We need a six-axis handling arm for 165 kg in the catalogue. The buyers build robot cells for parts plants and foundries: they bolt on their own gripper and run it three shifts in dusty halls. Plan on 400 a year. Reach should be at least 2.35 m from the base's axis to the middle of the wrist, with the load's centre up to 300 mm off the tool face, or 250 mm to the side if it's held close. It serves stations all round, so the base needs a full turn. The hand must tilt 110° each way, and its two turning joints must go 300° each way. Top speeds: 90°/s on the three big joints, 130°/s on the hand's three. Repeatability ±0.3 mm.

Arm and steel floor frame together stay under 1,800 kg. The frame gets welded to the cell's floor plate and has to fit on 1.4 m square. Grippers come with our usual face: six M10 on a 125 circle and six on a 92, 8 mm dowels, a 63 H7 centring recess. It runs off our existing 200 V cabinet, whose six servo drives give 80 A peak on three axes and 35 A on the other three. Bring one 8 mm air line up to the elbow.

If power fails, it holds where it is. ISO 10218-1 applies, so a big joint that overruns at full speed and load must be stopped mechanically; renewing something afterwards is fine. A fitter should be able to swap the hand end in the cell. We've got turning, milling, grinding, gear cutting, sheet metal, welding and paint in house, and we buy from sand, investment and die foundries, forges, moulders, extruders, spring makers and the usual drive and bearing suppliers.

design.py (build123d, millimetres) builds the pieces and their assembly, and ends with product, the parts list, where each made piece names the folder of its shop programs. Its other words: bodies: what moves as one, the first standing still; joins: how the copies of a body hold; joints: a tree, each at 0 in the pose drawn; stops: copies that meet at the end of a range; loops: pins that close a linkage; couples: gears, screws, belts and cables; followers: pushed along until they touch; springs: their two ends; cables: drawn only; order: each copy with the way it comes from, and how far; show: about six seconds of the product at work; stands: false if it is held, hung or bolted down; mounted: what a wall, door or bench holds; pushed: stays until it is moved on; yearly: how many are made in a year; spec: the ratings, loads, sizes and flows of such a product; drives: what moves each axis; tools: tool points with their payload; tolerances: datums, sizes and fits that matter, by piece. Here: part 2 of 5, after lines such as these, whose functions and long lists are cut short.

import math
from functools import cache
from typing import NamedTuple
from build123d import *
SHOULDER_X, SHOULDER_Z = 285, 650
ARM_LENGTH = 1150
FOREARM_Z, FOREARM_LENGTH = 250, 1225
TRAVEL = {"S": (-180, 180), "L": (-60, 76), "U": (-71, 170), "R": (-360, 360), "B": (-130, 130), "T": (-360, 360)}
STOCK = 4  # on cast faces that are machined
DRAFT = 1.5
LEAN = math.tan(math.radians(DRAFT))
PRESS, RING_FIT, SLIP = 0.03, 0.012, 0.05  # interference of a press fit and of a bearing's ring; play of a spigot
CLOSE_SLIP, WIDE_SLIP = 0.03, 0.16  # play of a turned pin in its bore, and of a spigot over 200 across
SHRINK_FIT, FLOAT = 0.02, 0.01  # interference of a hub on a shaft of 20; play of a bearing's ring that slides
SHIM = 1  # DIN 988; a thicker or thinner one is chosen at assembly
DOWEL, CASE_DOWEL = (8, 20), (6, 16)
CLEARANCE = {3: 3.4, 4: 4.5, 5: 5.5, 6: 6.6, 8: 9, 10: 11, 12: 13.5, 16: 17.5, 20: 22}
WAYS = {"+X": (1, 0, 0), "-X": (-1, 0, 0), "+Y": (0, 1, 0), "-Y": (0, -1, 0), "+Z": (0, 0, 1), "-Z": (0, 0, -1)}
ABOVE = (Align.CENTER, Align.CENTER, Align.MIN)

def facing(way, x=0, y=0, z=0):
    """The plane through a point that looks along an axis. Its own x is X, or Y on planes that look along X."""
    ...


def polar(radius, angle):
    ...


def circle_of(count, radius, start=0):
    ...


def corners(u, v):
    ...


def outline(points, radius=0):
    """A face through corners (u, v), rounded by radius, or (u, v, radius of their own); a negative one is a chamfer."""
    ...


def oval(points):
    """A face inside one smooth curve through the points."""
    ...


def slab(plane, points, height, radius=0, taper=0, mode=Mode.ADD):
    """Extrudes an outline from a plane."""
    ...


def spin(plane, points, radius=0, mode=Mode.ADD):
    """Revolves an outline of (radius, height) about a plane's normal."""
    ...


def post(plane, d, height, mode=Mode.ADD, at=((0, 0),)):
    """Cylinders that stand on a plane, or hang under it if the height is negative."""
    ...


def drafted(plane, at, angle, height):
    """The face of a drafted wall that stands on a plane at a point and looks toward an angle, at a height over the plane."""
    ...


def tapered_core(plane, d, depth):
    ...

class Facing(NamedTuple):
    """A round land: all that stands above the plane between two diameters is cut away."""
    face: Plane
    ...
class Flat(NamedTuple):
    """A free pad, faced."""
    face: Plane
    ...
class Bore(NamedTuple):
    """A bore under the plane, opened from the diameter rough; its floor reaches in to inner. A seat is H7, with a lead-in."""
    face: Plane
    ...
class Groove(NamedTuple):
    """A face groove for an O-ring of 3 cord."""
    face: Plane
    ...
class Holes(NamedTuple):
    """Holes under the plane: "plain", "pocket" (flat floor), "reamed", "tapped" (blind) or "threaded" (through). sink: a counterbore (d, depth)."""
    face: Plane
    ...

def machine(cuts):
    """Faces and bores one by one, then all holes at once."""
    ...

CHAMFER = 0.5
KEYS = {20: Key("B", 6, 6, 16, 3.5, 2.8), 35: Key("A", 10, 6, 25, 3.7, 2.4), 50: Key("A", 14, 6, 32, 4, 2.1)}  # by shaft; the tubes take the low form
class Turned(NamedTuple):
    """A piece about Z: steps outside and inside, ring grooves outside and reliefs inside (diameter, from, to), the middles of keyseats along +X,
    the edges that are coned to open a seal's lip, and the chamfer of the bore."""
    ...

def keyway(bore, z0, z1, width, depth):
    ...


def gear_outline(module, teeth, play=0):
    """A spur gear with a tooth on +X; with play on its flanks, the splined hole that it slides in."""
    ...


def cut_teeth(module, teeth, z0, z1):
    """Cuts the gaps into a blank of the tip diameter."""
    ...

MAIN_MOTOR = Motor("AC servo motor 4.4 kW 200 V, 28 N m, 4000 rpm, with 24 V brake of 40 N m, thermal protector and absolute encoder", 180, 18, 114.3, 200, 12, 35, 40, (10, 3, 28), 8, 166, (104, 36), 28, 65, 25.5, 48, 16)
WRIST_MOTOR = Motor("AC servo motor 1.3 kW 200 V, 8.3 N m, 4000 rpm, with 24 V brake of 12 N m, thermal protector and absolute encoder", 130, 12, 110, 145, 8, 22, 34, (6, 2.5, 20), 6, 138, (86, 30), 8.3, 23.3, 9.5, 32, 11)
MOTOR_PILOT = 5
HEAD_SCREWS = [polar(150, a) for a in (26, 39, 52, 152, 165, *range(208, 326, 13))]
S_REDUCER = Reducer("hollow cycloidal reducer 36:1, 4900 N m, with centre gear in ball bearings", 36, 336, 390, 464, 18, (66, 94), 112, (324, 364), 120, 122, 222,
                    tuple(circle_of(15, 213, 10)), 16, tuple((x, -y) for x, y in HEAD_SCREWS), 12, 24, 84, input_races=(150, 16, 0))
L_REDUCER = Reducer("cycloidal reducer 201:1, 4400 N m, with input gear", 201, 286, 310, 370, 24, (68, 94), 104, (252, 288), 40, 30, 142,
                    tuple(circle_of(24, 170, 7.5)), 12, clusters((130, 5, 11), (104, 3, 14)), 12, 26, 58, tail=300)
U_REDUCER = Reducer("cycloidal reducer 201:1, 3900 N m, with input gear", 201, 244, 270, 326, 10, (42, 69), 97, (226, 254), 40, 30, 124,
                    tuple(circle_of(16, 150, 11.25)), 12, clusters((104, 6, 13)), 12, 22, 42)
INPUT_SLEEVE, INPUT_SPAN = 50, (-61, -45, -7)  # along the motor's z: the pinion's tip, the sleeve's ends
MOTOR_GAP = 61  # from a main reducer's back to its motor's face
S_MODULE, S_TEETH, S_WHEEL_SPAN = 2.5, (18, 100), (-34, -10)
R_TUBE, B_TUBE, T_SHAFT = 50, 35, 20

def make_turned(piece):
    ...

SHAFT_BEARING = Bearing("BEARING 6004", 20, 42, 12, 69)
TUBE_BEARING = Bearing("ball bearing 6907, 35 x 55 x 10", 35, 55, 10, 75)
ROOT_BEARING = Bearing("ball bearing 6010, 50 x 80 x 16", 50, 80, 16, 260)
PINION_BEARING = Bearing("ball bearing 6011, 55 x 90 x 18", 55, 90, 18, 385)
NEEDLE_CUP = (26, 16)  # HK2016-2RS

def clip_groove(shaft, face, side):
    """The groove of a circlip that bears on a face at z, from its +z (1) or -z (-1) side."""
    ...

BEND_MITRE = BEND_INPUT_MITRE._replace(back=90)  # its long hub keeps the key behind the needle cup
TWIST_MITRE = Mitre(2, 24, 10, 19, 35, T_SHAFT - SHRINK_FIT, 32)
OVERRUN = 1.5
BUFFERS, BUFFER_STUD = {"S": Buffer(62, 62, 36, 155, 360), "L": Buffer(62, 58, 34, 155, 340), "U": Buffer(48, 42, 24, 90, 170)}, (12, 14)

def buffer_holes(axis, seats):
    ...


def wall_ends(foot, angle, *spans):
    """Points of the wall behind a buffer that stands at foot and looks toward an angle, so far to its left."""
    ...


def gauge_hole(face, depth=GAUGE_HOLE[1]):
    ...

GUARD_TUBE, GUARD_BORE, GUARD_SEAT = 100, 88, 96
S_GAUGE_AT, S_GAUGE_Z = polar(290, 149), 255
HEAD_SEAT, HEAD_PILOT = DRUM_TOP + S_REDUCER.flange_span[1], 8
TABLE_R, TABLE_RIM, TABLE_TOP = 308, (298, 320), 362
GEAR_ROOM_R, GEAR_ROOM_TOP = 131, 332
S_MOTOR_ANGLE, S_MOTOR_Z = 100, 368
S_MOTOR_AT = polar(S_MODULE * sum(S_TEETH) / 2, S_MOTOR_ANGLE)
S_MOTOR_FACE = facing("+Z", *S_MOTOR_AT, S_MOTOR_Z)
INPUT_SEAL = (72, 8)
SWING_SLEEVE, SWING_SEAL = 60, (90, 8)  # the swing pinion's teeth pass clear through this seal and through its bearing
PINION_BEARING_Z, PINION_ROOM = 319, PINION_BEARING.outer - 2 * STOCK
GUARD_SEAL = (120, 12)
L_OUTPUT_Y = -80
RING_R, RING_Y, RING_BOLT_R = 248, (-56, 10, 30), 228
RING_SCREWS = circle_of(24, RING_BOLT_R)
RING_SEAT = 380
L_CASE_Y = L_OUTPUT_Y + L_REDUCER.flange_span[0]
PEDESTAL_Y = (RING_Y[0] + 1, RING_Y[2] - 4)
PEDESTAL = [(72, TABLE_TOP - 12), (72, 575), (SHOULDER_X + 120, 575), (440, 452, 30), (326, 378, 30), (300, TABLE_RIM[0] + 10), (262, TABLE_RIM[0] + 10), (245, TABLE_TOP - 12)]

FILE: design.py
# z, and the flare's outline (x, y) there
FLARE_ROWS = [(TABLE_RIM[1] - 2, [(138, -20), (146, -120), (180, -188), (250, -138), (296, -52), (296, 46), (248, 128), (188, 152), (156, 70)]),
              (TABLE_TOP + 12, [(136, -20), (146, -90), (176, -136), (246, -110), (306, -52), (306, 16), (244, 52), (186, 66), (152, 32)]),
              (TABLE_TOP + 50, [(128, -20), (140, -62), (178, -90), (256, -82), (346, -48), (346, 4), (252, 20), (184, 26), (144, 12)]),
              (TABLE_TOP + 104, [(108, -16), (126, -42), (184, -52), (272, -52), (394, -38), (394, 0), (268, 12), (184, 12), (128, 4)])]
# It is a closed box: its room follows the side view and the flare, and its core has a print behind and one below.
PEDESTAL_ROOM_Y, PEDESTAL_ROOM_R = (-34, -5), 206
PEDESTAL_ROOM = [(94, TABLE_TOP, 8), (94, 548, 5), (130, 548), (400, 520), (420, 480), (404, 456, 20), (296, 386, 20), (284, TABLE_TOP, 6)]
FLARE_ROOM_PLAN = [(160, -20), (178, -112), (228, -94), (282, -44), (282, 8), (222, 38), (182, 42)]
FLARE_ROOM_SECTION = [(-128, TABLE_TOP - 4), (54, TABLE_TOP - 4), (-16, TABLE_TOP + 54), (-26, TABLE_TOP + 80)]  # y, z
PEDESTAL_WINDOW, PEDESTAL_DRAIN = (400, 470), [(286, -44), (286, 34), (266, 34), (266, -44)]  # z; x, y
# The tie from the left cheek to the ring
TIE = [(-200, 600), (-60, 590, 120), (110, 680), (110, 440), (72, 440), (60, 505, 40), (-80, 505, 40), (-80, 440), (-200, 440)]
CORBEL, CORBEL_X = [(-190, 345), (-190, TABLE_TOP - 1), (-270, 374, 50), (-299, 412), (-325, 412), (-334, 350), (-300, 302), (-250, 302), (-240, 345)], (-146, 32)  # y, z
CORBEL_POCKETS, CORBEL_POCKET = [(-95, -280), (-19, -280)], (54, 32, 352)  # length, width, z of the roof
RIB, RIB_ANGLES = [(176, 345), (250, 345), (256, 296), (200, 288), (176, 262)], (-42, -22, 22, 42, 183, 236, 257, 278)  # radius, z
RIB_THICKNESS = 30
DOG_R, DOG_THICKNESS, DOG_Z = 260, 44, (HEAD_SEAT - HEAD_PILOT, 304)
FRONT_LUG = [(450, 640), (472, 634, 5), (528, 576, 8), (505, 520, 40), (436, 450, 8), (390, 500)]
TOP_LUGS = [[(312, 886), (316, 928, 5), (368, 928, 5), (372, 874)], [(104, 806), (112, 898, 5), (160, 898, 5), (166, 856)]]
# The shoulder's front buffer meets the front lug square to its face, the rear one a lug over the pedestal.
L_STOP_Y, L_STOP_TIP = -35, (-76, 245)  # x, z of the rear buffer's tip on the lower arm
FRONT_LUG_FACE = (*((a + b) / 2 for a, b in zip(FRONT_LUG[1][:2], FRONT_LUG[2])), math.degrees(math.atan2(FRONT_LUG[1][1] - FRONT_LUG[2][1], FRONT_LUG[2][0] - FRONT_LUG[1][0])))  # x, z, tilt
REAR_LUG_FACE = [(Pos(SHOULDER_X, 0, SHOULDER_Z) * Rot(0, TRAVEL["L"][0] - OVERRUN, 0) * Pos(L_STOP_TIP[0], 0, z)).position for z in (176, L_STOP_TIP[1] + 28)]
REAR_LUG = [(REAR_LUG_FACE[0].X, REAR_LUG_FACE[0].Z), (REAR_LUG_FACE[1].X, REAR_LUG_FACE[1].Z, 4), (4, 690, 10), (76, 552), (124, 552)]
L_GAUGE_AT = (57, 262)  # x, z from the shoulder's axis
NOSE = [(250, -150), (326, -20, 150), (326, 75, 60), (215, 190)]
TRUNNION_X, TRUNNION_Z, BALANCER_Y = -335, 645, -165
CHEEK_GAP, CHEEK_WALL, TRUNNION_SEAT = 270, 37, 50
TRUNNION_BOSS, TRUNNION_BOSS_HEIGHT = 120, 8
RIGHT_CHEEK = [(40, 345, 8), (40, 415, 15), (-48, 462, 40), (-52, 586, 15), (-128, 658, 20), (-250, 660, 40), (-292, 712, 50), (-375, 712, 55), (-416, 645, 60), (-372, 540, 90), (-262, 478, 200), (-150, 345, 20)]
LEFT_CHEEK = [(-80, 350), (-80, 470, 40), (-292, 712, 50), (-375, 712, 55), (-416, 645, 60), (-372, 540, 90), (-290, 440, 100), (-285, 315), (-258, 315), (-240, 350)]
TRUNNION_SCREWS = circle_of(4, 42, 45)
RIGHT_CHEEK_FACE = facing("-Y", TRUNNION_X, BALANCER_Y - CHEEK_GAP / 2 - CHEEK_WALL - TRUNNION_BOSS_HEIGHT, TRUNNION_Z)
LEFT_CHEEK_FACE = facing("+Y", TRUNNION_X, BALANCER_Y + CHEEK_GAP / 2 + CHEEK_WALL + TRUNNION_BOSS_HEIGHT, TRUNNION_Z)
HEAD_BRACKET_FACE = facing("-Y", -150, RIGHT_CHEEK_FACE.origin.Y - 14, 480)
SPARE_PAD = (-235, -354, 552)
HEAD_BRACKET_SCREWS = [(-22, 0), (22, 0)]
RING_FACE = facing("+Y", SHOULDER_X, RING_Y[2], SHOULDER_Z)
L_CASE_FACE = facing("+Y", SHOULDER_X, L_CASE_Y, SHOULDER_Z)
HEAD_UNDERSIDE = facing("-Z", z=HEAD_SEAT)
HEAD_TOP = facing("+Z", z=TABLE_TOP)
TIE_POST_R, TIE_POST_ANGLE = 78, 228
HEAD_SCREW_LAND = facing("+Z", z=TABLE_TOP - 3)

HEAD_CUTS = {
    "carrier seat": Bore(HEAD_UNDERSIDE.offset(HEAD_PILOT), S_REDUCER.carrier, HEAD_PILOT, S_REDUCER.carrier - 2 * STOCK, 2 * GEAR_ROOM_R - 8),  # a close pilot: it sets the swing pinion's mesh
    "carrier ring groove": Groove(HEAD_UNDERSIDE, 278),
    "tube seal seat": Bore(facing("-Z", z=GEAR_ROOM_TOP), GUARD_SEAL[0], GUARD_SEAL[1] + 1, GUARD_TUBE + 8, GUARD_TUBE),
    "motor face": Flat(S_MOTOR_FACE, 192, 192),
    "motor seat": Bore(S_MOTOR_FACE, MAIN_MOTOR.spigot, 6, PINION_ROOM, PINION_ROOM - 8),
    "seal and bearing seat": Bore(S_MOTOR_FACE.offset(-6), PINION_BEARING.outer - RING_FIT, S_MOTOR_Z - 6 - PINION_BEARING_Z, PINION_ROOM),
    "motor screws": Holes(S_MOTOR_FACE, MAIN_MOTOR.holes, 12, 22, "tapped"),
    "carrier screw lands": Holes(HEAD_TOP, HEAD_SCREWS, 24, TABLE_TOP - HEAD_SCREW_LAND.origin.Z, "pocket"),
    "carrier screws": Holes(HEAD_SCREW_LAND, HEAD_SCREWS, CLEARANCE[12], HEAD_SCREW_LAND.origin.Z - HEAD_SEAT),
    "grease inlet": Holes(HEAD_TOP, [polar(110, 250)], 10, TABLE_TOP - GEAR_ROOM_TOP, "threaded", fine=1),
    "swing gauge hole": gauge_hole(facing("+Z", *S_GAUGE_AT, TABLE_RIM[1] + 4), 30),
    "shoulder gauge hole": gauge_hole(facing("+Y", SHOULDER_X + L_GAUGE_AT[0], RING_Y[2] - 1, SHOULDER_Z + L_GAUGE_AT[1]), 18),
    "post screw": Holes(HEAD_TOP, [polar(TIE_POST_R, TIE_POST_ANGLE)], 8, 16, "tapped"),
    "ring face": Facing(RING_FACE, 2 * RING_R + 8, RING_SEAT - 16),
    "flange room": Bore(RING_FACE, RING_SEAT, RING_Y[2] - L_CASE_Y, RING_SEAT - 2 * STOCK, L_REDUCER.case - 16, False),
    "reducer seat": Bore(L_CASE_FACE, L_REDUCER.case + WIDE_SLIP, L_CASE_Y - RING_Y[0] + 1, L_REDUCER.case - 2 * STOCK),
    "reducer screws": Holes(L_CASE_FACE, L_REDUCER.case_holes, 12, 22, "tapped"),
    "case ring groove": Groove(L_CASE_FACE, 318),
    "ring groove": Groove(RING_FACE, 403),
    "motor base screws": Holes(RING_FACE, RING_SCREWS, 12, RING_Y[2] - RING_Y[1] + 4, "tapped"),
    **{f"{side} {name}": feature for side, face in (("right", RIGHT_CHEEK_FACE), ("left", LEFT_CHEEK_FACE)) for name, feature in (
        ("trunnion land", Facing(face, TRUNNION_BOSS + 8, 30)),
        ("trunnion seat", Bore(face, TRUNNION_SEAT, CHEEK_WALL + TRUNNION_BOSS_HEIGHT + 1, TRUNNION_SEAT - 2 * STOCK)),
        ("trunnion screws", Holes(face, TRUNNION_SCREWS, 8, 16, "tapped")))},
    "bracket pad": Flat(HEAD_BRACKET_FACE, 90, 60),
    "bracket screws": Holes(HEAD_BRACKET_FACE, HEAD_BRACKET_SCREWS, 8, 16, "tapped"),
}


def pedestal_room():
    side, width = facing("-Y", y=PEDESTAL_ROOM_Y[1]), PEDESTAL_ROOM_Y[1] - PEDESTAL_ROOM_Y[0]
    with BuildPart() as room:
        slab(facing("+X", 100), FLARE_ROOM_SECTION, 300)
        slab(facing("+Z", z=TABLE_RIM[1]), FLARE_ROOM_PLAN, 200, 16, mode=Mode.INTERSECT)
        slab(side, PEDESTAL_ROOM, width)
        post(facing("+Y", SHOULDER_X, -100, SHOULDER_Z), 2 * PEDESTAL_ROOM_R, 200, Mode.SUBTRACT)
        slab(facing("+X", 40, sum(PEDESTAL_ROOM_Y) / 2, sum(PEDESTAL_WINDOW) / 2), corners(width / 2 - 1, (PEDESTAL_WINDOW[1] - PEDESTAL_WINDOW[0]) / 2), 60, 12)
        slab(facing("+Z", z=TABLE_RIM[0] - 10), PEDESTAL_DRAIN, TABLE_TOP + 12 - TABLE_RIM[0], 9)
    return room.part


def rib(thickness):
    """Under the table, along +X; it is thickest at the top."""
    top, bottom = RIB[0][1], RIB[-1][1]
    with BuildPart() as part:
        slab(facing("-Y", y=thickness), RIB, 2 * thickness)
        slab(facing("-Z", z=top), corners(2 * TABLE_R, thickness / 2), top - bottom, taper=DRAFT, mode=Mode.INTERSECT)
    return part.part


@cache
def head_casting():
    shoulder = facing("+Y", SHOULDER_X, 0, SHOULDER_Z)
    right, cheek = facing("-Y", y=BALANCER_Y - CHEEK_GAP / 2), BALANCER_Y + CHEEK_GAP / 2
    with BuildPart() as nose:
        slab(facing("+Z", z=TABLE_RIM[0] + 2), NOSE, 32)
        fillet(nose.edges().group_by(Axis.Z)[-1], 10)
    with BuildPart() as head:
        loft([Pos(0, 0, z) * oval(points) for z, points in FLARE_ROWS])
        post(facing("+Z", z=TABLE_TOP - 14), 2 * 246, -60, Mode.SUBTRACT)
        spin(Plane.XY, [(0, HEAD_SEAT - HEAD_PILOT), (180, HEAD_SEAT - HEAD_PILOT, -3), (183, 342, -6), (234, 342, -9), (248, TABLE_RIM[0] - 3, -3), (TABLE_R, TABLE_RIM[0] - 3, -4),
                        (TABLE_R - 1, TABLE_RIM[1], -3), (268, TABLE_RIM[1] + 6, 14), (252, TABLE_TOP, 20), (0, TABLE_TOP)])
        slab(facing("-Y", y=PEDESTAL_Y[1]), PEDESTAL, PEDESTAL_Y[1] - PEDESTAL_Y[0])
        for angle in RIB_ANGLES:
            add(Rot(0, 0, angle) * rib(RIB_THICKNESS))
        add(rib(DOG_THICKNESS + 4))
        slab(facing("+Z", z=DOG_Z[0]), [(172, DOG_THICKNESS / 2, 0), (DOG_R, DOG_THICKNESS / 2), (DOG_R, -DOG_THICKNESS / 2), (172, -DOG_THICKNESS / 2, 0)], DOG_Z[1] - DOG_Z[0], 6, -DRAFT)
        slab(facing("-Y", y=PEDESTAL_Y[1]), REAR_LUG, PEDESTAL_Y[1] - PEDESTAL_Y[0])
        slab(facing("-Y", y=-16), FRONT_LUG, 39)
        for lug in TOP_LUGS:
            slab(facing("-Y", y=RING_Y[2] - 1), lug, 17)
        spin(shoulder, [(0, RING_Y[0]), (186, RING_Y[0], -2), (190, -30, 40), (209, RING_Y[1], 18), (RING_R, RING_Y[1], -2), (RING_R, RING_Y[2] + STOCK), (0, RING_Y[2] + STOCK)])
        add(nose.part)
        slab(right, RIGHT_CHEEK, CHEEK_WALL)
        slab(facing("-Y", y=cheek + CHEEK_WALL), LEFT_CHEEK, CHEEK_WALL)
        slab(facing("-Y", y=RING_Y[1] + 2), TIE, CHEEK_WALL)
        slab(facing("+X", CORBEL_X[0]), CORBEL, CORBEL_X[1] - CORBEL_X[0])
        for face in (RIGHT_CHEEK_FACE, LEFT_CHEEK_FACE):
            spin(face, [(0, STOCK), (TRUNNION_BOSS / 2 - 2, STOCK), (TRUNNION_BOSS / 2 - 1, 4 - TRUNNION_BOSS_HEIGHT), (TRUNNION_BOSS / 2 + 3, -TRUNNION_BOSS_HEIGHT), (0, -TRUNNION_BOSS_HEIGHT)])
        slab(HEAD_BRACKET_FACE.offset(STOCK), corners(36, 20), -32, 8)
        slab(facing("-Y", *SPARE_PAD), corners(36, 16), -26, 8)
        slab(S_MOTOR_FACE.offset(-32), corners(92, 92), 32 + STOCK, 26, DRAFT)
        spin(Plane(S_MOTOR_FACE.location * Pos(0, 0, -S_MOTOR_Z)), [(0, HEAD_SEAT + 2), (50, HEAD_SEAT + 2, -5), (53, 345), (0, 345)])
        # cored rooms
        add(pedestal_room(), mode=Mode.SUBTRACT)
        for at in CORBEL_POCKETS:
            slab(facing("-Z", *at, CORBEL_POCKET[2]), corners(CORBEL_POCKET[0] / 2, CORBEL_POCKET[1] / 2), 70, 10, -DRAFT, Mode.SUBTRACT)
        spin(Plane.XY, [(0, HEAD_SEAT - HEAD_PILOT), (S_REDUCER.carrier / 2 - STOCK, HEAD_SEAT - HEAD_PILOT), (S_REDUCER.carrier / 2 - STOCK, HEAD_SEAT - STOCK), (GEAR_ROOM_R + 2, HEAD_SEAT - STOCK),
                        (GEAR_ROOM_R, GEAR_ROOM_TOP, -5), (GUARD_TUBE / 2 + 4, GEAR_ROOM_TOP), (GUARD_TUBE / 2 + 4, TABLE_TOP), (0, TABLE_TOP)], mode=Mode.SUBTRACT)
        post(facing("+Z", *S_MOTOR_AT, PINION_BEARING_Z - 10), PINION_ROOM + 34, GEAR_ROOM_TOP + 14 - PINION_BEARING_Z)
        spin(facing("+Z", *S_MOTOR_AT), [(0, HEAD_SEAT + 8), (32, HEAD_SEAT + 8), (32, PINION_BEARING_Z - 22), (PINION_ROOM / 2, PINION_BEARING_Z - 8), (PINION_ROOM / 2, S_MOTOR_Z + STOCK), (0, S_MOTOR_Z + STOCK)], mode=Mode.SUBTRACT)
        spin(shoulder, [(0, RING_Y[0] - 1), (L_REDUCER.case / 2 - STOCK, RING_Y[0] - 1), (L_REDUCER.case / 2 - STOCK, L_CASE_Y + STOCK), (RING_SEAT / 2 - STOCK, L_CASE_Y + STOCK),
                        (RING_SEAT / 2 - STOCK, RING_Y[2] + STOCK), (0, RING_Y[2] + STOCK)], mode=Mode.SUBTRACT)
        for face in (RIGHT_CHEEK_FACE, LEFT_CHEEK_FACE):
            post(face.offset(STOCK), TRUNNION_SEAT - 2 * STOCK, -CHEEK_WALL - TRUNNION_BOSS_HEIGHT - STOCK, Mode.SUBTRACT)
    return head.part


def make_head():
    with BuildPart() as head:
        add(head_casting())
        machine(HEAD_CUTS)
    return head.part


# ---------------------------------------------------------------- lower arm
HUB_R, HUB_Y, HUB_FLOOR = 186, (-127, -59), -110
POCKET_R, POCKET_TOP, ARM_WALL = 168, 204, 13
OUTER_Y, TONGUE, TONGUE_R = -300, 32, 60
ELBOW_R, ELBOW_Y, ELBOW_FLOOR, RECESS_R = 166, (-364, -262), -331, 124
U_OUTPUT_Y = -287
CRANK_R, CRANK_BOSS_R, CRANK_Y, ROD_PIN, EYE_SLOT = 165, 58, -266, 50, (-198, HUB_Y[0] + 2)
# The beam's mouth is one arch, from the outer face down to the hub's rim, which sweeps up again into the crank's rib.
ARCH = [(HUB_Y[0] - 1, -200), (HUB_Y[0] - 3, -140), (-154, -62), (-190, 16), (-228, 78), (-266, 118), (OUTER_Y - 12, 148)]  # y, z
RIB_X, RIB_SWEEP = -104, 70
# The pocket is open behind the tongue as far as the rib that parts it from the rod's eye, and up into the beam, inside its front chamfer.
POCKET_BACK, POCKET_CORNER, POCKET_FILLET = [(64, POCKET_TOP + 10), (64, 118, 30), (10, 52, 8), (-92, 34, 16), (-126, -130)], 85, 5  # x, z
POCKET_EAVE = [(POCKET_R + 1, -170), (POCKET_R + 1, -216, 90), (134, OUTER_Y + TONGUE), (60, OUTER_Y + TONGUE), (60, OUTER_Y - 20), (HUB_R, OUTER_Y - 20), (HUB_R, -170)]  # x, y
# The neck is closed round the window for the screws. The tongue bridges the pocket from it to the crank, to whose face the outer face falls.
NECK = [(-CRANK_R, -96), (-80, -96), (40, 20), (80, 120), (80, 160), (-CRANK_R, 160)]
TONGUE_PLAN = [(130, POCKET_TOP + 10), (130, 166), (50, 32), (0, -40), (-92, -28, 26), (-122, -84), (-122, POCKET_TOP + 10)]
TONGUE_UNDERSIDE = [(140, OUTER_Y + TONGUE), (-40, OUTER_Y + TONGUE, 30), (-130, CRANK_Y + 54)]  # x, y
NECK_FALL, FALL_SLANT = [(0, OUTER_Y - 16), (-92, CRANK_Y, 40), (-260, CRANK_Y), (-260, OUTER_Y - 16)], 24  # x, y
CRANK = [polar(HUB_R, 232), (-CRANK_R - CRANK_BOSS_R, -50, 90), (-CRANK_R - CRANK_BOSS_R, 44, CRANK_BOSS_R), (-150, 72, 40), (-126, 126), (-60, 126), (-60, -100)]
# The flanks of the eye's room stay clear of the rod as it stands with the shoulder's rear or front buffer fully crushed
ROD_ANGLES, ROD_WAY = (95, -77), 23  # from +X; from the rod's axis to a flank
UPPER_FLANK, LOWER_FLANK = ([tuple((Pos(-CRANK_R, 0) * Rot(0, 0, angle) * Pos(along, side * ROD_WAY)).position)[:2] for along in (start, 200)] for angle, side, start in zip(ROD_ANGLES, (-1, 1), (58, 48)))
EYE_ROOM = [(-260, 200), UPPER_FLANK[1], (*UPPER_FLANK[0], 18), (-113, 22, 50), (-113, -22, 50), (*LOWER_FLANK[0], 12), LOWER_FLANK[1], (-260, -200)]
# z, outer y, inner y, rear x, front x, width and depth of the front chamfer and of the rear one, radii of the front chamfer's two edges
ARM_ROWS = [(0, OUTER_Y, -61, -130, HUB_R - 1, 76, 50, 24, 16, (30, 105)), (130, OUTER_Y, -61, -130, HUB_R - 1, 76, 50, 24, 16, (30, 105)), (260, -306, -70, -62, 182, 92, 48, 85, 34, (18, 60)),
            (440, -335, -112, -66, 178, 95, 60, 85, 50, (14, 30)), (800, -384, -212, -66, 156, 65, 70, 70, 46, (14, 14)), (900, -368, -256, -92, 140, 45, 50, 40, 50, (14, 14)),
            (1080, -361, -265, -128, 132, 30, 25, 30, 25, (14, 14))]
HOLLOW_Z = (156, 1070)
ACCESS_OVAL, ACCESS_AT, ACCESS_SLANT = [(126, 0, 28), (0, 73, 166), (-126, 0, 28), (0, -73, 166)], (-39, 115), 33
CORE_WINDOWS = [(42, 505, 160, 66, 90), (40, 740, 140, 66, 90)]
HUB_FACE = facing("+Y", y=HUB_Y[1])
ELBOW_FACE = facing("+Y", y=ELBOW_Y[1], z=ARM_LENGTH)
ELBOW_LAND = facing("-Y", y=ELBOW_FLOOR + 2, z=ARM_LENGTH)
ROD_PIN_FACE = facing("-Y", -CRANK_R, CRANK_Y - 4)
ROD_PIN_SCREWS = circle_of(6, 40, 0)
BRACKET_PADS = {"lower": facing("-Y", 24, -334, 385), "upper": facing("-Y", 24, -368, 630)}
BRACKET_SCREWS = [(-24, 0), (24, 0)]
SHOULDER_LAND = facing("-Y", y=HUB_FLOOR + 2)
# Two dogs on the inner side carry the buffers
L_DOG_ROOT, L_DOG_TOP, U_DOG_ROOT, U_DOG_TOP = facing("+Y", y=-100), -8, facing("+Y", y=-280, z=ARM_LENGTH), -210
L_FRONT_STOP = (Rot(0, -TRAVEL["L"][1] - OVERRUN, 0) * Pos(-SHOULDER_X, 0, -SHOULDER_Z)) * Pos(FRONT_LUG_FACE[0], 0, FRONT_LUG_FACE[1]) * Rot(0, FRONT_LUG_FACE[2], 0)
U_STOP_Y, U_STOP_R, U_STOP_ANGLE = -233, 190, 20  # the tips stand so far to each side of the arm's line
L_TIPS = [((L_FRONT_STOP.position.X, -L_FRONT_STOP.position.Z), FRONT_LUG_FACE[2] - TRAVEL["L"][1] - OVERRUN + 90), ((L_STOP_TIP[0], -L_STOP_TIP[1]), 180)]
U_TIPS = [(polar(U_STOP_R, 90 + side * U_STOP_ANGLE), 90 + side * (90 + U_STOP_ANGLE)) for side in (1, -1)]
L_FEET, U_FEET = ([(tuple(Vector(tip) - Vector(polar(BUFFERS[axis].length + 0.05 - LEAN * height, angle)))[:2], angle) for tip, angle in tips]
                  for axis, tips, height in (("L", L_TIPS, L_STOP_Y - L_DOG_ROOT.origin.Y), ("U", U_TIPS, U_STOP_Y - U_DOG_ROOT.origin.Y)))
L_DOG = [*wall_ends(*L_FEET[0], -46, 66), *wall_ends(*L_FEET[1], -36, 56), (88, -301)]
U_DOG = [*wall_ends(*U_FEET[0], -50, 21), *wall_ends(*U_FEET[1], -21, 50)]
L_BUFFER_SEATS = [drafted(L_DOG_ROOT, *foot, L_STOP_Y - L_DOG_ROOT.origin.Y) for foot in L_FEET]
U_BUFFER_SEATS = [drafted(U_DOG_ROOT, *foot, U_STOP_Y - U_DOG_ROOT.origin.Y) for foot in U_FEET]
L_DOG_POCKET = (22, 272, 26, 52)  # x, z, diameter, depth
DOG_RIBS = [(228, -124, 16), (292, -144, 18), (ARM_LENGTH - 186, -316, 18)]  # z, y of the free edge, thickness
ARM_GAUGE_FACE = facing("+Y", L_GAUGE_AT[0], L_DOG_TOP, L_GAUGE_AT[1])

ARM_CUTS = {
    "hub face": Facing(HUB_FACE, 2 * HUB_R + 6, L_REDUCER.carrier - 16),
    "shoulder seat": Bore(HUB_FACE, L_REDUCER.carrier + WIDE_SLIP, HUB_Y[1] - L_OUTPUT_Y, L_REDUCER.carrier - 2 * STOCK, 0),
    "elbow relief": Bore(ELBOW_FACE.offset(STOCK), U_REDUCER.case + 6, 17 + STOCK, U_REDUCER.case - 2, U_REDUCER.carrier - 16, False),
    "elbow seat": Bore(ELBOW_FACE.offset(-17), U_REDUCER.carrier + WIDE_SLIP, ELBOW_Y[1] - 17 - U_OUTPUT_Y, U_REDUCER.carrier - 2 * STOCK, 0),
    "shoulder screw lands": Holes(SHOULDER_LAND.offset(STOCK), L_REDUCER.out_holes, 20, STOCK, "pocket"),
    "shoulder screws": Holes(SHOULDER_LAND, L_REDUCER.out_holes, CLEARANCE[12], L_OUTPUT_Y - SHOULDER_LAND.origin.Y),
    "elbow screw lands": Facing(ELBOW_LAND, 22, at=U_REDUCER.out_holes),
    "elbow screws": Holes(ELBOW_LAND, U_REDUCER.out_holes, CLEARANCE[12], U_OUTPUT_Y - ELBOW_LAND.origin.Y),
    "shoulder ring groove": Groove(facing("+Y", y=L_OUTPUT_Y), 168),
    "elbow ring groove": Groove(facing("+Y", y=U_OUTPUT_Y, z=ARM_LENGTH), 158),
    "shoulder grease way": Bore(facing("+Y", y=L_OUTPUT_Y), 156, 2, inner=0, seat=False),
    "shoulder grease port": Holes(facing("-Y", y=HUB_FLOOR), [(58, -46)], 10, L_OUTPUT_Y - HUB_FLOOR, "threaded", fine=1),
    "elbow grease port": Holes(facing("-Y", y=ELBOW_FLOOR, z=ARM_LENGTH), [(0, 0)], 10, U_OUTPUT_Y - ELBOW_FLOOR, "threaded", fine=1),
    "pin land": Facing(ROD_PIN_FACE.offset(-2), 112, 30, 3),
    "pin seat": Bore(ROD_PIN_FACE.offset(-2), ROD_PIN, EYE_SLOT[0] - ROD_PIN_FACE.origin.Y - 1, ROD_PIN - 2 * STOCK),
    "pin screws": Holes(ROD_PIN_FACE.offset(-2), ROD_PIN_SCREWS, 8, 16, "tapped"),
    **buffer_holes("shoulder", L_BUFFER_SEATS),
    **buffer_holes("elbow", U_BUFFER_SEATS),
    "shoulder gauge hole": gauge_hole(ARM_GAUGE_FACE),
    "elbow gauge hole": gauge_hole(facing("-X", -ELBOW_R, ELBOW_Y[1] - 14, ARM_LENGTH)),
    **{f"{place} bracket {name}": feature for place, face in BRACKET_PADS.items() for name, feature in (("pad", Flat(face, 104, 56)), ("screws", Holes(face, BRACKET_SCREWS, 8, 16, "tapped")))},
}


def arm_section(z, outer, inner, rear, front, wide, deep, back_wide, back_deep, radii, wall=0):
    """The beam's section, widest at x = 0, where the mould parts. At the hub, which a core forms, its outer face is flat."""
    outer, inner, rear, front = outer + wall, inner - wall, rear + wall, front - wall
    lean, (first, second, others) = LEAN * (z > POCKET_TOP), (-3, -3, -3) if wall else (*radii, 14)
    points = [(0, outer, 0), (front - deep, outer + lean * (front - deep), first), (front, outer + wide, second), (front, inner - LEAN * front), (0, inner, 0),
              (rear, inner + LEAN * rear), (rear, outer + back_wide), (min(rear + back_deep, -8), outer - lean * (rear + back_deep))]
    return Pos(0, 0, z) * outline(points, others)


def window(x, z, length, width, slant, start, depth):
    with BuildSketch(facing("-Y", x, start, z)) as slot:
        SlotOverall(length, width, rotation=slant)
    extrude(slot.sketch, depth, mode=Mode.SUBTRACT)


def tongue_plate(outer):
    with BuildPart() as plate:
        slab(facing("-Y", y=EYE_SLOT[0]), TONGUE_PLAN, EYE_SLOT[0] - outer)
        slab(facing("+Z", z=-HUB_R), [*TONGUE_UNDERSIDE, (TONGUE_UNDERSIDE[-1][0], 0), (TONGUE_UNDERSIDE[0][0], 0)], 3 * HUB_R, mode=Mode.SUBTRACT)
    return plate.part


def hub_mouth():
    """All that lies outside the arch and the rim, but for neck and tongue."""
    far = OUTER_Y - 15
    with BuildPart() as mouth:
        with BuildSketch(facing("+X", -CRANK_R)):
            with BuildLine():
                add(Edge.make_spline([Vector(p) for p in ARCH]))
                Polyline(ARCH[-1], (far, ARCH[-1][1]), (far, ARCH[0][1]), ARCH[0])
            make_face()
        extrude(amount=2 * HUB_R)
        slab(facing("+Z", z=-300), [(RIB_X - 20, far - 5), (RIB_X - 20, CRANK_Y - 2), (RIB_X + 2, CRANK_Y + 2, 22), (RIB_X + 8, HUB_Y[0] - 8, RIB_SWEEP), (2 * HUB_R, HUB_Y[0] + 20), (2 * HUB_R, far - 5)], 600, mode=Mode.INTERSECT)
        slab(facing("-Y"), NECK, -far + 5, mode=Mode.SUBTRACT)
        add(tongue_plate(far - 5), mode=Mode.SUBTRACT)
    return mouth.part


def hub_pocket():
    with BuildPart() as pocket:
        with BuildSketch(facing("-Y", y=HUB_FLOOR)) as plan:
            Circle(POCKET_R)
            Rectangle(POCKET_R, POCKET_TOP, align=Align.MIN)
            add(outline([*POCKET_BACK, (-HUB_R, -HUB_R), (-HUB_R, POCKET_BACK[0][1])]), mode=Mode.SUBTRACT)
            fillet(plan.vertices().sort_by(Axis.X)[0], POCKET_CORNER)
            fillet(plan.vertices().group_by(Axis.Y)[-1], 24)
        extrude(amount=HUB_FLOOR - OUTER_Y + 10)
        fillet(pocket.edges().group_by(Axis.Y)[-1], POCKET_FILLET)
        slab(facing("+Z", z=-HUB_R), POCKET_EAVE, 3 * HUB_R, mode=Mode.SUBTRACT)
        add(tongue_plate(OUTER_Y - 20), mode=Mode.SUBTRACT)
    return pocket.part

@cache
def arm_casting():
    with BuildPart() as hollow:
        loft([arm_section(*row, ARM_WALL) for row in [(HOLLOW_Z[0], *ARM_ROWS[1][1:3], -110, HUB_R - 2, *ARM_ROWS[1][5:]), *ARM_ROWS[2:-1], (HOLLOW_Z[1], *ARM_ROWS[-1][1:])]], ruled=True)
        post(ELBOW_FACE.offset(150), 2 * RECESS_R + 48, -300, Mode.SUBTRACT)
        slab(facing("-Y"), [(POCKET_BACK[0][0] - 14, 0), (HUB_R, 0), (HUB_R, DOG_RIBS[0][0]), (POCKET_BACK[0][0] - 14, DOG_RIBS[0][0], 6)], 400, mode=Mode.SUBTRACT)
    with BuildPart() as arm:
        loft([arm_section(*row) for row in ARM_ROWS], ruled=True)
        post(HUB_FACE.offset(STOCK), 2 * HUB_R, HUB_Y[0] - HUB_Y[1] - STOCK)
        with BuildSketch(facing("-Y", y=HUB_Y[0])):
            Circle(HUB_R)
            add(outline([(CRANK[0][0], -HUB_R - 1), (HUB_R + 1, -HUB_R - 1), (HUB_R + 1, TONGUE_R), (CRANK[0][0], TONGUE_R)]), mode=Mode.INTERSECT)
            add(outline(CRANK[::-1]))
        extrude(amount=HUB_Y[0] - CRANK_Y)
        add(tongue_plate(OUTER_Y).split(Plane.XY, Keep.BOTTOM))
        slab(Plane.XY.rotated((0, -FALL_SLANT, 0)).offset(-HUB_R), NECK_FALL, 2 * HUB_R + 70, mode=Mode.SUBTRACT)
        add(hub_mouth(), mode=Mode.SUBTRACT)
        add(hub_pocket(), mode=Mode.SUBTRACT)
        post(facing("-Y", y=OUTER_Y), 2 * TONGUE_R, -TONGUE)
        post(ROD_PIN_FACE, 2 * CRANK_BOSS_R - 8, -6)
        slab(facing("-Y", y=EYE_SLOT[1]), EYE_ROOM, EYE_SLOT[1] - EYE_SLOT[0], mode=Mode.SUBTRACT)
        spin(facing("-Y", z=ARM_LENGTH), [(0, -ELBOW_Y[1]), (ELBOW_R, -ELBOW_Y[1], -2), (ELBOW_R, -ELBOW_Y[0], 6), (0, -ELBOW_Y[0])])
        spin(facing("-Y", z=ARM_LENGTH), [(0, -ELBOW_FLOOR), (RECESS_R, -ELBOW_FLOOR, -3), (RECESS_R + 3, -ELBOW_Y[0] - 3), (RECESS_R + 11, 5 - ELBOW_Y[0]), (0, 5 - ELBOW_Y[0])], mode=Mode.SUBTRACT)
        # the hollow and its windows
        add(hollow.part, mode=Mode.SUBTRACT)
        for face in BRACKET_PADS.values():
            slab(face.offset(STOCK), corners(38, 18), -34, 8)
        slab(facing("-Y", ACCESS_AT[0], HUB_FLOOR, ACCESS_AT[1]).rotated((0, -ACCESS_SLANT, 0)), ACCESS_OVAL, 220, mode=Mode.SUBTRACT)
        slab(L_DOG_ROOT, L_DOG, L_DOG_TOP - L_DOG_ROOT.origin.Y, 12, DRAFT)
        tapered_core(facing("+Y", L_DOG_POCKET[0], L_DOG_TOP, L_DOG_POCKET[1]), *L_DOG_POCKET[2:])
        slab(U_DOG_ROOT, U_DOG, U_DOG_TOP - U_DOG_ROOT.origin.Y, 5, DRAFT)
        within = loft([arm_section(*row, ARM_WALL / 2) for row in ARM_ROWS[1:]], ruled=True, mode=Mode.PRIVATE)
        add([within & facing("+Y", y=edge, z=z) * Box(400, thickness, 200, align=ABOVE, mode=Mode.PRIVATE) for z, edge, thickness in DOG_RIBS])
        window(*CORE_WINDOWS[0], -290, 90)
        window(*CORE_WINDOWS[1], -150, 100)
        post(HUB_FACE.offset(STOCK), L_REDUCER.carrier - 2 * STOCK, L_OUTPUT_Y - HUB_Y[1], Mode.SUBTRACT)
        post(ELBOW_FACE.offset(STOCK), U_REDUCER.case - 2, -17, Mode.SUBTRACT)
        post(ELBOW_FACE, U_REDUCER.carrier - 2 * STOCK, U_OUTPUT_Y - ELBOW_Y[1] + STOCK, Mode.SUBTRACT)
        post(ROD_PIN_FACE, ROD_PIN - 2 * STOCK, CRANK_Y - BALANCER_Y, Mode.SUBTRACT)
    return arm.part


def make_lower_arm():
    with BuildPart() as arm:
        add(arm_casting())
        machine(ARM_CUTS)
    return arm.part


# ---------------------------------------------------------------- elbow casing
U_CASE_Y = U_OUTPUT_Y + U_REDUCER.flange_span[1]
U_MOTOR_Y = U_OUTPUT_Y + U_REDUCER.length + MOTOR_GAP
GEAR_BOX_X, GEAR_BOX_R, GEAR_WALL_X, GEAR_ROOM = (172, 315), (118, 126), 278, 184
W_MODULE, W_TEETH = 2, (37, 54)
W_CENTRES = W_MODULE * sum(W_TEETH) / 2
W_MOTOR_ANGLES = {"T": 60, "B": 180, "R": 300}
W_MOTORS = {axis: polar(W_CENTRES, angle) for axis, angle in W_MOTOR_ANGLES.items()}
PINION_LOBE_R, PINION_LOBE_WALL, PINION_LOBE_X = 42, 10, {"T": 206, "B": 223, "R": 251}  # round each motor's pinion
FOREARM_PILOT, FOREARM_FLANGE_R = 150, 121
FOREARM_SCREWS = circle_of(16, 108, 11.25)
MOTOR_PLATE_SCREWS = [polar(105, a) for a in (0, 108, 132, 228, 252)]
ROOT_BEARING_X = 291
AIR_UNION = 14
# The shell's front falls flush from the forearm's flange into a round belly; its right flank is a cone about the elbow's axis.
SHELL = [(-20, 120), (-20, -152), (112, -152, 150), (308, 52, 80), (308, FOREARM_Z - 16), (150, FOREARM_Z - 16)]  # x, z
SHELL_FLANK, SHELL_LEFT, SHELL_EDGE = [(122, -218), (420, -84)], 108, 30  # radius, y
SHELL_TAIL = [(-40, -60), (10, 20, 120), (130, SHELL_LEFT + 10), (-40, SHELL_LEFT + 10)]  # x, y
# A rounded shoulder rises from the reducer's drum to the gear box, outside the bend motor.
HUMP, HUMP_Y, HUMP_EDGE = [(-10, 100), (54, 216, 90), (160, 292, 110), (254, 294, 44), (204, 56)], -182, 34  # x, z
# Both are one closed box, whose core has its print in the left wall. The harness goes in under the shoulder.
SHELL_WALL, SHELL_WINDOW = 17, [(158, -44), (252, 62), (158, 62)]
ROOM_ROOF = [(-300, 114), (-126, 114), (-126, 172), (-60, 172), (-40, 138), (20, 138), (40, 126), (200, 126)]  # y, z
HARNESS_WAY, HARNESS_WAY_D = Plane((186, -166, 158), x_dir=(0, 0, 1), z_dir=(-1, 1, 0)), 60
CASING_EAR = [(-135, 70), (-105, 160, 20), (-40, 192, 30), (20, 150)]
# The elbow's buffers meet the two ends of one solid sector, which grows out of the shell.
STOP_SECTOR = [(146, U_CASE_Y), (171, U_CASE_Y), (171, -250, 3), (208, -250, 5), (208, -200, 14), (162, -170), (146, -170)]  # radius, y
STOP_SECTOR_ENDS = U_STOP_ANGLE - 90 - TRAVEL["U"][0] + OVERRUN + 0.02, 270 - U_STOP_ANGLE - TRAVEL["U"][1] - OVERRUN - 0.02
FOREARM_RECESS = 9  # deeper than the forearm's spigot is long: only the flange seats
MOTOR_POCKET_R = 134
MOTOR_RELIEF = [(-163, 200), (-163, -106), (-70, -158), (200, -158), (200, 200)]  # y, z about the forearm's axis: clear of the motor plate.
PLATE_DOWELS = [polar(105, a) for a in (120, 240)]
AIR_TAB = (162, 16, 8)  # the gripper's air outlet stands free on a tab of the motor plate: from the axis, radius, thickness.
U_CASE_FACE = facing("-Y", y=U_CASE_Y)
U_MOTOR_FACE = facing("+Y", y=U_MOTOR_Y)
GEAR_BOX_BACK = facing("-X", GEAR_BOX_X[0], 0, FOREARM_Z)
GEAR_BOX_FRONT = facing("+X", GEAR_BOX_X[1], 0, FOREARM_Z)
TOP_PADS = [facing("+Z", x, 10, FOREARM_Z + 137) for x in (238, 280)]
GREASE_PAD, POST_PAD = facing("+Y", 240, 128, FOREARM_Z), facing("-Y", 208, HUMP_Y - 4, 239)
GUARD_PAD = facing("-Y", 262, -150, 157)
GUARD_PAD_SCREWS = [(0, -24), (0, 24)]
SIDE_BOSSES = [facing("+Y", x, 134, z) for x, z in ((276, 72), (258, 30))]

CASING_CUTS = {
    "reducer face": Facing(U_CASE_FACE, 2 * ELBOW_R + 6, U_REDUCER.case - 16),
    "reducer seat": Bore(U_CASE_FACE, U_REDUCER.case, 31, U_REDUCER.case - 2 * STOCK),
    "reducer screws": Holes(U_CASE_FACE, U_REDUCER.case_holes, 12, 31, "tapped"),
    "case ring groove": Groove(U_CASE_FACE, 278),
    "motor face": Facing(U_MOTOR_FACE, 234, 56),
    "motor seat": Bore(U_MOTOR_FACE, MAIN_MOTOR.spigot, 6, 64, 56),
    "motor seal seat": Bore(U_MOTOR_FACE.offset(-6), INPUT_SEAL[0], INPUT_SEAL[1] + 4, 64, 56),
    "motor screws": Holes(U_MOTOR_FACE, MAIN_MOTOR.holes, 12, 25, "tapped"),
    "elbow grease inlet": Holes(U_MOTOR_FACE, [(0, 105)], 10, 38, "threaded", fine=1),
    "plate face": Facing(GEAR_BOX_BACK, 2 * (W_CENTRES + PINION_LOBE_R + PINION_LOBE_WALL) + 4, GEAR_ROOM - 8),
    "plate screws": Holes(GEAR_BOX_BACK, [(u, -v) for u, v in MOTOR_PLATE_SCREWS], 8, 18, "tapped"),
    "forearm face": Facing(GEAR_BOX_FRONT, 2 * FOREARM_FLANGE_R + 10, FOREARM_PILOT - 16),
    "forearm seat": Bore(GEAR_BOX_FRONT, FOREARM_PILOT, FOREARM_RECESS, FOREARM_PILOT - 2 * STOCK, 64),
    "bearing seat": Bore(GEAR_BOX_FRONT.offset(-FOREARM_RECESS), ROOT_BEARING.outer, GEAR_BOX_X[1] - FOREARM_RECESS - ROOT_BEARING_X, 72, 64),
    "forearm screws": Holes(GEAR_BOX_FRONT, FOREARM_SCREWS, 10, 26, "tapped"),
    "plate dowels": Holes(GEAR_BOX_BACK, PLATE_DOWELS, DOWEL[0], 12, "reamed"),
    **{f"top pad {k} holes": Holes(face, [(0, -58), (0, 58)], 8, 12, "tapped") for k, face in enumerate(TOP_PADS, 1)},
    "gear grease inlet": Holes(GREASE_PAD, [(0, 0)], 10, GREASE_PAD.origin.Y - GEAR_ROOM / 2 + 2, "threaded", fine=1),
    "post screw": Holes(POST_PAD, [(0, 0)], 8, 18, "tapped"),
    "guard pad": Flat(GUARD_PAD, 44, 88),
    "guard screws": Holes(GUARD_PAD, GUARD_PAD_SCREWS, 8, 16, "tapped"),
    "elbow gauge hole": gauge_hole(facing("-X", -ELBOW_R, U_CASE_Y + 14)),
    **{f"side boss {k} hole": Holes(face, [(0, 0)], 6, 12, "tapped") for k, face in enumerate(SIDE_BOSSES, 1)},
}


def motor_plate_outline():
    with BuildSketch() as plate:
        Circle(GEAR_BOX_R[0])
        with Locations(*W_MOTORS.values()):
            RectangleRounded(WRIST_MOTOR.square, WRIST_MOTOR.square, 14)
        SlotCenterPoint((GEAR_BOX_R[0], 0), (AIR_TAB[0], 0), 2 * AIR_TAB[1])
        fillet([v for v in plate.vertices() if abs(math.hypot(v.X, v.Y) - GEAR_BOX_R[0]) < 0.01], 11)
    return plate.sketch


def casing_shell(wall=0):
    """Shell and shoulder, or what lies so deep under their skin."""
    inset = lambda points: offset(outline(points), -wall, mode=Mode.PRIVATE) if wall else outline(points)
    flank = [(r, y + 1.1 * wall) for r, y in SHELL_FLANK]
    with BuildPart() as hump:
        extrude(facing("-Y", y=HUMP_Y + wall) * inset(HUMP[::-1]), 110, dir=WAYS["+Y"])
        fillet(hump.edges().group_by(Axis.Y)[0].sort_by(Axis.Z)[1:], HUMP_EDGE - wall)
    with BuildPart() as shell:
        extrude(facing("-Y", y=SHELL_LEFT - wall) * inset(SHELL), 400, dir=WAYS["-Y"])
        spin(facing("+Y").rotated((0, 180, 0)), [(0, flank[0][1]), *flank, (flank[1][0], 200), (0, 200)], mode=Mode.INTERSECT)
        belly = [face for face in shell.faces() if abs(face.normal_at().Y) < 0.01 and face.normal_at().X - face.normal_at().Z > 0.5]
        fillet([edge for face in belly for edge in face.edges() if abs(edge.tangent_at().Y) < 0.9], SHELL_EDGE - wall)
        add(hump.part)
    return shell.part


def motor_rooms(wall=0):
    """What the casing leaves free for the elbow's motor, the wrist's three and the harness, with a wall round each."""
    r = MOTOR_POCKET_R + wall
    with BuildPart() as rooms:
        extrude(facing("+X", GEAR_BOX_X[0] + 2 + wall, 0, FOREARM_Z) * offset(outline(MOTOR_RELIEF, 40), wall + 1, mode=Mode.PRIVATE), 380, dir=WAYS["-X"])
        fillet(rooms.edges().group_by(Axis.X)[-1], 6 + wall)
        slab(facing("-Y", y=U_MOTOR_Y + STOCK - wall), [(-200, r), (-200, -r), (r, -r, r), (r, r)], -280)
        post(HARNESS_WAY.offset(-70), HARNESS_WAY_D + 2 * wall, 160)
    return rooms.part


def casing_room(more=0):
    with BuildPart() as room:
        add(casing_shell(SHELL_WALL - more))
        add(motor_rooms(13 - more), mode=Mode.SUBTRACT)
        slab(facing("-Y", y=-400), [(-40, -200), (MOTOR_POCKET_R, -200), (MOTOR_POCKET_R, 400), (-40, 400)], -600, mode=Mode.SUBTRACT)
        slab(facing("+X", 0, -more, more), [*ROOM_ROOF, (ROOM_ROOF[-1][0], 400), (ROOM_ROOF[0][0], 400)], 400, mode=Mode.SUBTRACT)
        extrude(facing("-Y") * offset(outline(SHELL_WINDOW, 18), more + 1, mode=Mode.PRIVATE), 300, dir=WAYS["+Y"])
    return room.solids().sort_by(SortBy.VOLUME)[-1]


@cache
def casing_casting():
    axis, back = facing("+X", z=FOREARM_Z), GEAR_BOX_X[0] - STOCK
    lobes = [(facing("+X", 0, u, FOREARM_Z + v), PINION_LOBE_X[name]) for name, (u, v) in W_MOTORS.items()]
    with BuildPart() as casing:
        add(casing_shell())
        slab(facing("+Z", z=-200), SHELL_TAIL, 400, mode=Mode.SUBTRACT)
        for face in SIDE_BOSSES:
            post(face, 18, -40)
        add(casing_room(), mode=Mode.SUBTRACT)
        slab(GUARD_PAD.offset(STOCK), corners(20, 38), -44, 8)
        slab(POST_PAD, [(18, 17), (-18, 17), (-18, -36), (18, -36)], -30, 6, -DRAFT)
        spin(facing("+Y"), [(0, U_CASE_Y - STOCK), (ELBOW_R, U_CASE_Y - STOCK), (ELBOW_R, U_CASE_Y + 40, 8), (150, U_MOTOR_Y - 15, 20), (128, U_MOTOR_Y + STOCK), (0, U_MOTOR_Y + STOCK)])
        slab(facing("-Y", y=U_CASE_Y + 40), CASING_EAR, 26)
        revolve(Rot(0, -STOP_SECTOR_ENDS[0], 0) * outline(STOP_SECTOR), Axis((0, 0, 0), WAYS["-Y"]), STOP_SECTOR_ENDS[1] - STOP_SECTOR_ENDS[0])
        add(motor_rooms(), mode=Mode.SUBTRACT)
        spin(axis, [(0, back), (GEAR_BOX_R[0], back), (GEAR_BOX_R[1], GEAR_BOX_X[1] - 12, 12), (FOREARM_FLANGE_R, GEAR_BOX_X[1] - 2), (FOREARM_FLANGE_R, GEAR_BOX_X[1] + STOCK), (0, GEAR_BOX_X[1] + STOCK)])
        for plane, end in lobes:
            spin(plane, [(0, back), (PINION_LOBE_R + PINION_LOBE_WALL, back), (PINION_LOBE_R + PINION_LOBE_WALL - 1, end + PINION_LOBE_WALL, 14), (0, end + PINION_LOBE_WALL)])
        for face in TOP_PADS:
            slab(face, corners(14, 72), -50, 6, -2 * DRAFT)
        slab(GREASE_PAD, corners(30, 14), -12, 10)
        # rooms for the reducer and the gears
        spin(facing("+Y"), [(0, U_CASE_Y - STOCK), (U_REDUCER.case / 2 - STOCK, U_CASE_Y - STOCK), (U_REDUCER.case / 2 - STOCK, U_CASE_Y + 52, -6), (70, U_MOTOR_Y - 34), (32, U_MOTOR_Y - 24), (32, U_MOTOR_Y + STOCK), (0, U_MOTOR_Y + STOCK)], mode=Mode.SUBTRACT)
        post(axis.offset(back), GEAR_ROOM, GEAR_WALL_X - back, Mode.SUBTRACT)
        for plane, end in lobes:
            post(plane.offset(back), 2 * PINION_LOBE_R, end - back, Mode.SUBTRACT)
        post(GEAR_BOX_FRONT.offset(STOCK), 72, -60, Mode.SUBTRACT)
        post(GEAR_BOX_FRONT.offset(STOCK), FOREARM_PILOT - 2 * STOCK, -8, Mode.SUBTRACT)
    return casing.part


def make_elbow_casing():
    with BuildPart() as casing:
        add(casing_casting())
        machine(CASING_CUTS)
    return casing.part


# ---------------------------------------------------------------- wrist drive behind and inside the forearm
PLATE_X = (150, GEAR_BOX_X[0])
WHEEL_X = {"T": (177, 191), "B": (201, 217), "R": (228, 244)}
WHEEL_D, PINION_D = (W_MODULE * (teeth + 2) for teeth in W_TEETH[::-1])
PINION_SLEEVE, PINION_WEB = 36, 10
NESTED_BEARING_X = 241
R_OUTPUT_X = 1027
B_TUBE_X = (194, FOREARM_LENGTH - 40)
# The bend and twist drives part at splines in the wrist's flange. Their short stubs belong to the wrist, and are located and shimmed there: in the neck bearing and in the nose bearing.
# The long shafts stay in the forearm and slide in the splines, so the forearm's tolerance and its growth when warm don't reach the mitre gears.
NECK_BEARING_X = FOREARM_LENGTH - BEND_MITRE.back - SHIM - TUBE_BEARING.width
NOSE_BEARING_X = FOREARM_LENGTH + 34
STUB_BEARING_X, END_FLOAT = R_OUTPUT_X + 42, 1.5
POST_D, POST_LENGTH = 24, 96
GEAR_OUTLET = polar(85, 117)  # the gear box's grease leaves at the top, between the bend and twist motors
PLATE_BACK, PLATE_FRONT = facing("-Z"), facing("+Z", z=PLATE_X[1] - PLATE_X[0])

MOTOR_PLATE_CUTS = {
    **{f"{axis} motor {name}": feature for axis, at in W_MOTORS.items() for name, feature in (
        ("opening", Bore(facing("-Z", *at), PINION_D + 4, PLATE_FRONT.origin.Z + 0.5, inner=0, seat=False)),
        ("seat", Bore(facing("-Z", *at), WRIST_MOTOR.spigot, MOTOR_PILOT + 1, PINION_D + 4, PINION_D)),
        ("screws", Holes(facing("-Z", *at), WRIST_MOTOR.holes, 8, PLATE_FRONT.origin.Z, "threaded")))},
    "plate screws": Holes(PLATE_BACK, MOTOR_PLATE_SCREWS, CLEARANCE[8], PLATE_FRONT.origin.Z),
    "dowels": Holes(PLATE_FRONT, PLATE_DOWELS, DOWEL[0], 12, "reamed"),
    "bearing seat": Bore(PLATE_FRONT, SHAFT_BEARING.outer + FLOAT, SHAFT_BEARING.width + END_FLOAT, inner=0),
    "shaft relief": Bore(PLATE_FRONT.offset(-SHAFT_BEARING.width - END_FLOAT), 36, 4.5, inner=0, seat=False),
    "air tab": Flat(facing("+Z", AIR_TAB[0] + 6, 0, AIR_TAB[2]), 48, 76, PLATE_FRONT.origin.Z - AIR_TAB[2]),
    "air outlet": Holes(facing("-Z", AIR_TAB[0]), [(0, 0)], AIR_UNION, AIR_TAB[2], "threaded", fine=1),
    "gear grease outlet": Holes(facing("-Z", *GEAR_OUTLET), [(0, 0)], 10, PLATE_FRONT.origin.Z, "threaded", fine=1),
}


def make_motor_plate():
    with BuildPart() as plate:
        extrude(motor_plate_outline(), PLATE_FRONT.origin.Z)
        machine(MOTOR_PLATE_CUTS)
    return plate.part


HARNESS_POST = Turned(0, [(POST_D, POST_LENGTH)], [(CLEARANCE[8], POST_LENGTH)])


def make_harness_post():
    return make_turned(HARNESS_POST)


class Gear(NamedTuple):
    """A turned blank, its teeth (module, count, from, to), its keyway (bore, from, to, width, depth) and its holes."""
    blank: Turned
    teeth: tuple
    keyway: tuple
    holes: dict = {}

    def build(self):
        with BuildPart() as gear:
            self.blank.turn()
            cut_teeth(*self.teeth)
            keyway(*self.keyway)
            machine(self.holes)
        return gear.part


KEYWAY_RELIEF = 4  # a groove at the floor of a blind bore, in which the slotting tool runs out


def puller_threads(radius, z0, z1, angle=90):
    return {"puller threads": Holes(facing("+Z", z=z1), circle_of(2, radius, angle), 6, z1 - z0, "threaded")}


def on_motor(m, blank, teeth):
    """A pinion whose blind bore takes a motor's shaft."""
    floor, depth = -m.shaft_length, m.key[1] + 0.3
    return Gear(blank._replace(reliefs=[(math.ceil(m.shaft + 2 * depth + 1), floor, floor + KEYWAY_RELIEF)]), teeth, (m.shaft, floor + KEYWAY_RELIEF - 1, blank.end, m.key[0], depth))


def motor_pinion(axis):
    """On the motor's shaft, in the motor's frame."""
    m, (high, low) = WRIST_MOTOR, (PLATE_X[0] - x for x in WHEEL_X[axis])
    seat, top = -m.shaft_length - PINION_WEB, -MOTOR_PILOT - 5
    outside = [(PINION_D, high), (PINION_SLEEVE, top)]
    inside = [(CLEARANCE[m.end_screw], -m.shaft_length), (m.shaft, top)]
    blank = Turned(low, outside, [(m.shaft - 4, seat), *inside]) if low < seat else Turned(seat, [(PINION_SLEEVE, low), *outside], inside)
    return on_motor(m, blank, (W_MODULE, W_TEETH[0], low, high))


def shaft_wheel(axis, start, outside, inside, keyed_from=None):
    """On its shaft; z is the casing's X."""
    return Gear(Turned(start, outside, inside), (W_MODULE, W_TEETH[1], *WHEEL_X[axis]), (inside[-1][0], keyed_from or start, outside[-1][1], *KEYS[round(inside[-1][0])].way), puller_threads(42, *WHEEL_X[axis]))


PINIONS = {axis: motor_pinion(axis) for axis in WHEEL_X}
NESTED_BEARING_END = NESTED_BEARING_X + TUBE_BEARING.width
WHEELS = {
    "T": shaft_wheel("T", PLATE_X[1], [(25, PLATE_X[1] + 1), (36, WHEEL_X["T"][0]), (WHEEL_D, WHEEL_X["T"][1])], [(T_SHAFT - SHRINK_FIT, WHEEL_X["T"][1])]),
    "B": shaft_wheel("B", B_TUBE_X[0] + 4, [(48, WHEEL_X["B"][0]), (WHEEL_D, WHEEL_X["B"][1]), (48, NESTED_BEARING_X - END_FLOAT)], [(B_TUBE - FLOAT - PRESS, NESTED_BEARING_X - END_FLOAT)]),
    "R": shaft_wheel("R", WHEEL_X["R"][0], [(WHEEL_D, WHEEL_X["R"][1]), (68, NESTED_BEARING_END + 4), (64, ROOT_BEARING_X - 1), (58, ROOT_BEARING_X)],
                     [(TUBE_BEARING.outer + 2, NESTED_BEARING_X), (TUBE_BEARING.outer - RING_FIT, NESTED_BEARING_END), (R_TUBE - PRESS, ROOT_BEARING_X)], NESTED_BEARING_END),
}
SWING_SPAN = [HEAD_SEAT - z - S_MOTOR_Z for z in S_WHEEL_SPAN[::-1]]
SWING_JOURNAL = [PINION_BEARING_Z - S_MOTOR_Z + z for z in (-CHAMFER, PINION_BEARING.width + 4)]
SWING_PINION = on_motor(MAIN_MOTOR, Turned(SWING_SPAN[0], [(S_MODULE * (S_TEETH[0] + 2), SWING_SPAN[1]), (36, SWING_JOURNAL[0]), (PINION_BEARING.bore - FLOAT, SWING_JOURNAL[1]), (SWING_SLEEVE, INPUT_SPAN[2])],
                                           [(15, SWING_SPAN[0] + 16), (CLEARANCE[8], -MAIN_MOTOR.shaft_length), (MAIN_MOTOR.shaft, INPUT_SPAN[2])], coned=[SWING_JOURNAL[1]]), (S_MODULE, S_TEETH[0], *SWING_SPAN))


def make_swing_pinion():
    return SWING_PINION.build()


def make_roll_pinion():
    return PINIONS["R"].build()


def make_bend_pinion():
    return PINIONS["B"].build()


def make_twist_pinion():
    return PINIONS["T"].build()


def make_roll_wheel():
    return WHEELS["R"].build()


def make_bend_wheel():
    return WHEELS["B"].build()


def make_twist_wheel():
    return WHEELS["T"].build()


# The three shafts lie one inside the other; z is the casing's X.
TWIST_GEAR_X = FOREARM_LENGTH - TWIST_MITRE.back, FOREARM_LENGTH - TWIST_MITRE.front
BEND_CLIPS = [(WHEELS["B"].blank.start, -1), (NESTED_BEARING_X, -1), (NESTED_BEARING_END, 1), (NECK_BEARING_X, -1)]
NOSE_SHIMS_X = NOSE_BEARING_X - SHIM, NOSE_BEARING_X + SHAFT_BEARING.width
TWIST_CLIPS = [(PLATE_X[1] - SHAFT_BEARING.width, -1), (WHEEL_X["T"][1], 1), (TWIST_GEAR_X[0], -1), (TWIST_GEAR_X[1], 1), (NOSE_SHIMS_X[0], -1), (NOSE_SHIMS_X[1] + SHIM, 1)]
NEEDLES_X = B_TUBE_X[0], B_TUBE_X[1] - NEEDLE_CUP[1]


def keyed(start, outside, inside, clips, keys, coned=()):
    shaft = Turned(start, outside, inside, keyseats=keys, coned=coned)
    return shaft._replace(grooves=[clip_groove(round(shaft.diameter_at(face)), face, side) for face, side in clips])


class Spline(NamedTuple):
    """A sliding coupling: involute teeth on two shafts' ends, each with a neck for the hob, in a sleeve that is bonded to the stub."""
    teeth: int
    neck: float
    length: float
    gap: float
    sleeve: float

    @property
    def tip(self):
        return SPLINE_MODULE * (self.teeth + 2)

    @property
    def spans(self):
        return (R_OUTPUT_X - self.length, R_OUTPUT_X), (R_OUTPUT_X + self.gap, R_OUTPUT_X + self.gap + self.length)

    @property
    def shaft_end(self):
        return [(self.neck, self.spans[0][0]), (self.tip, R_OUTPUT_X)]

    @property
    def stub_end(self):
        return [(self.tip, self.spans[1][1]), (self.neck, self.spans[1][1] + SPLINE_NECK)]

    @property
    def blank(self):
        return Turned(self.spans[0][0], [(self.sleeve, self.spans[1][1])], [(self.neck + 0.5, self.spans[1][1])], mouth=2)

    def on(self, shaft, end):
        with BuildPart() as part:
            shaft.turn()
            cut_teeth(SPLINE_MODULE, self.teeth, *self.spans[end])
        return part.part

    def build(self):
        with BuildPart() as sleeve:
            self.blank.turn()
            extrude(Pos(0, 0, self.blank.start) * gear_outline(SPLINE_MODULE, self.teeth, SPLINE_PLAY), self.blank.end - self.blank.start, dir=WAYS["+Z"], mode=Mode.SUBTRACT)
        return sleeve.part


SPLINE_MODULE, SPLINE_PLAY, SPLINE_NECK = 0.8, 0.025, 9
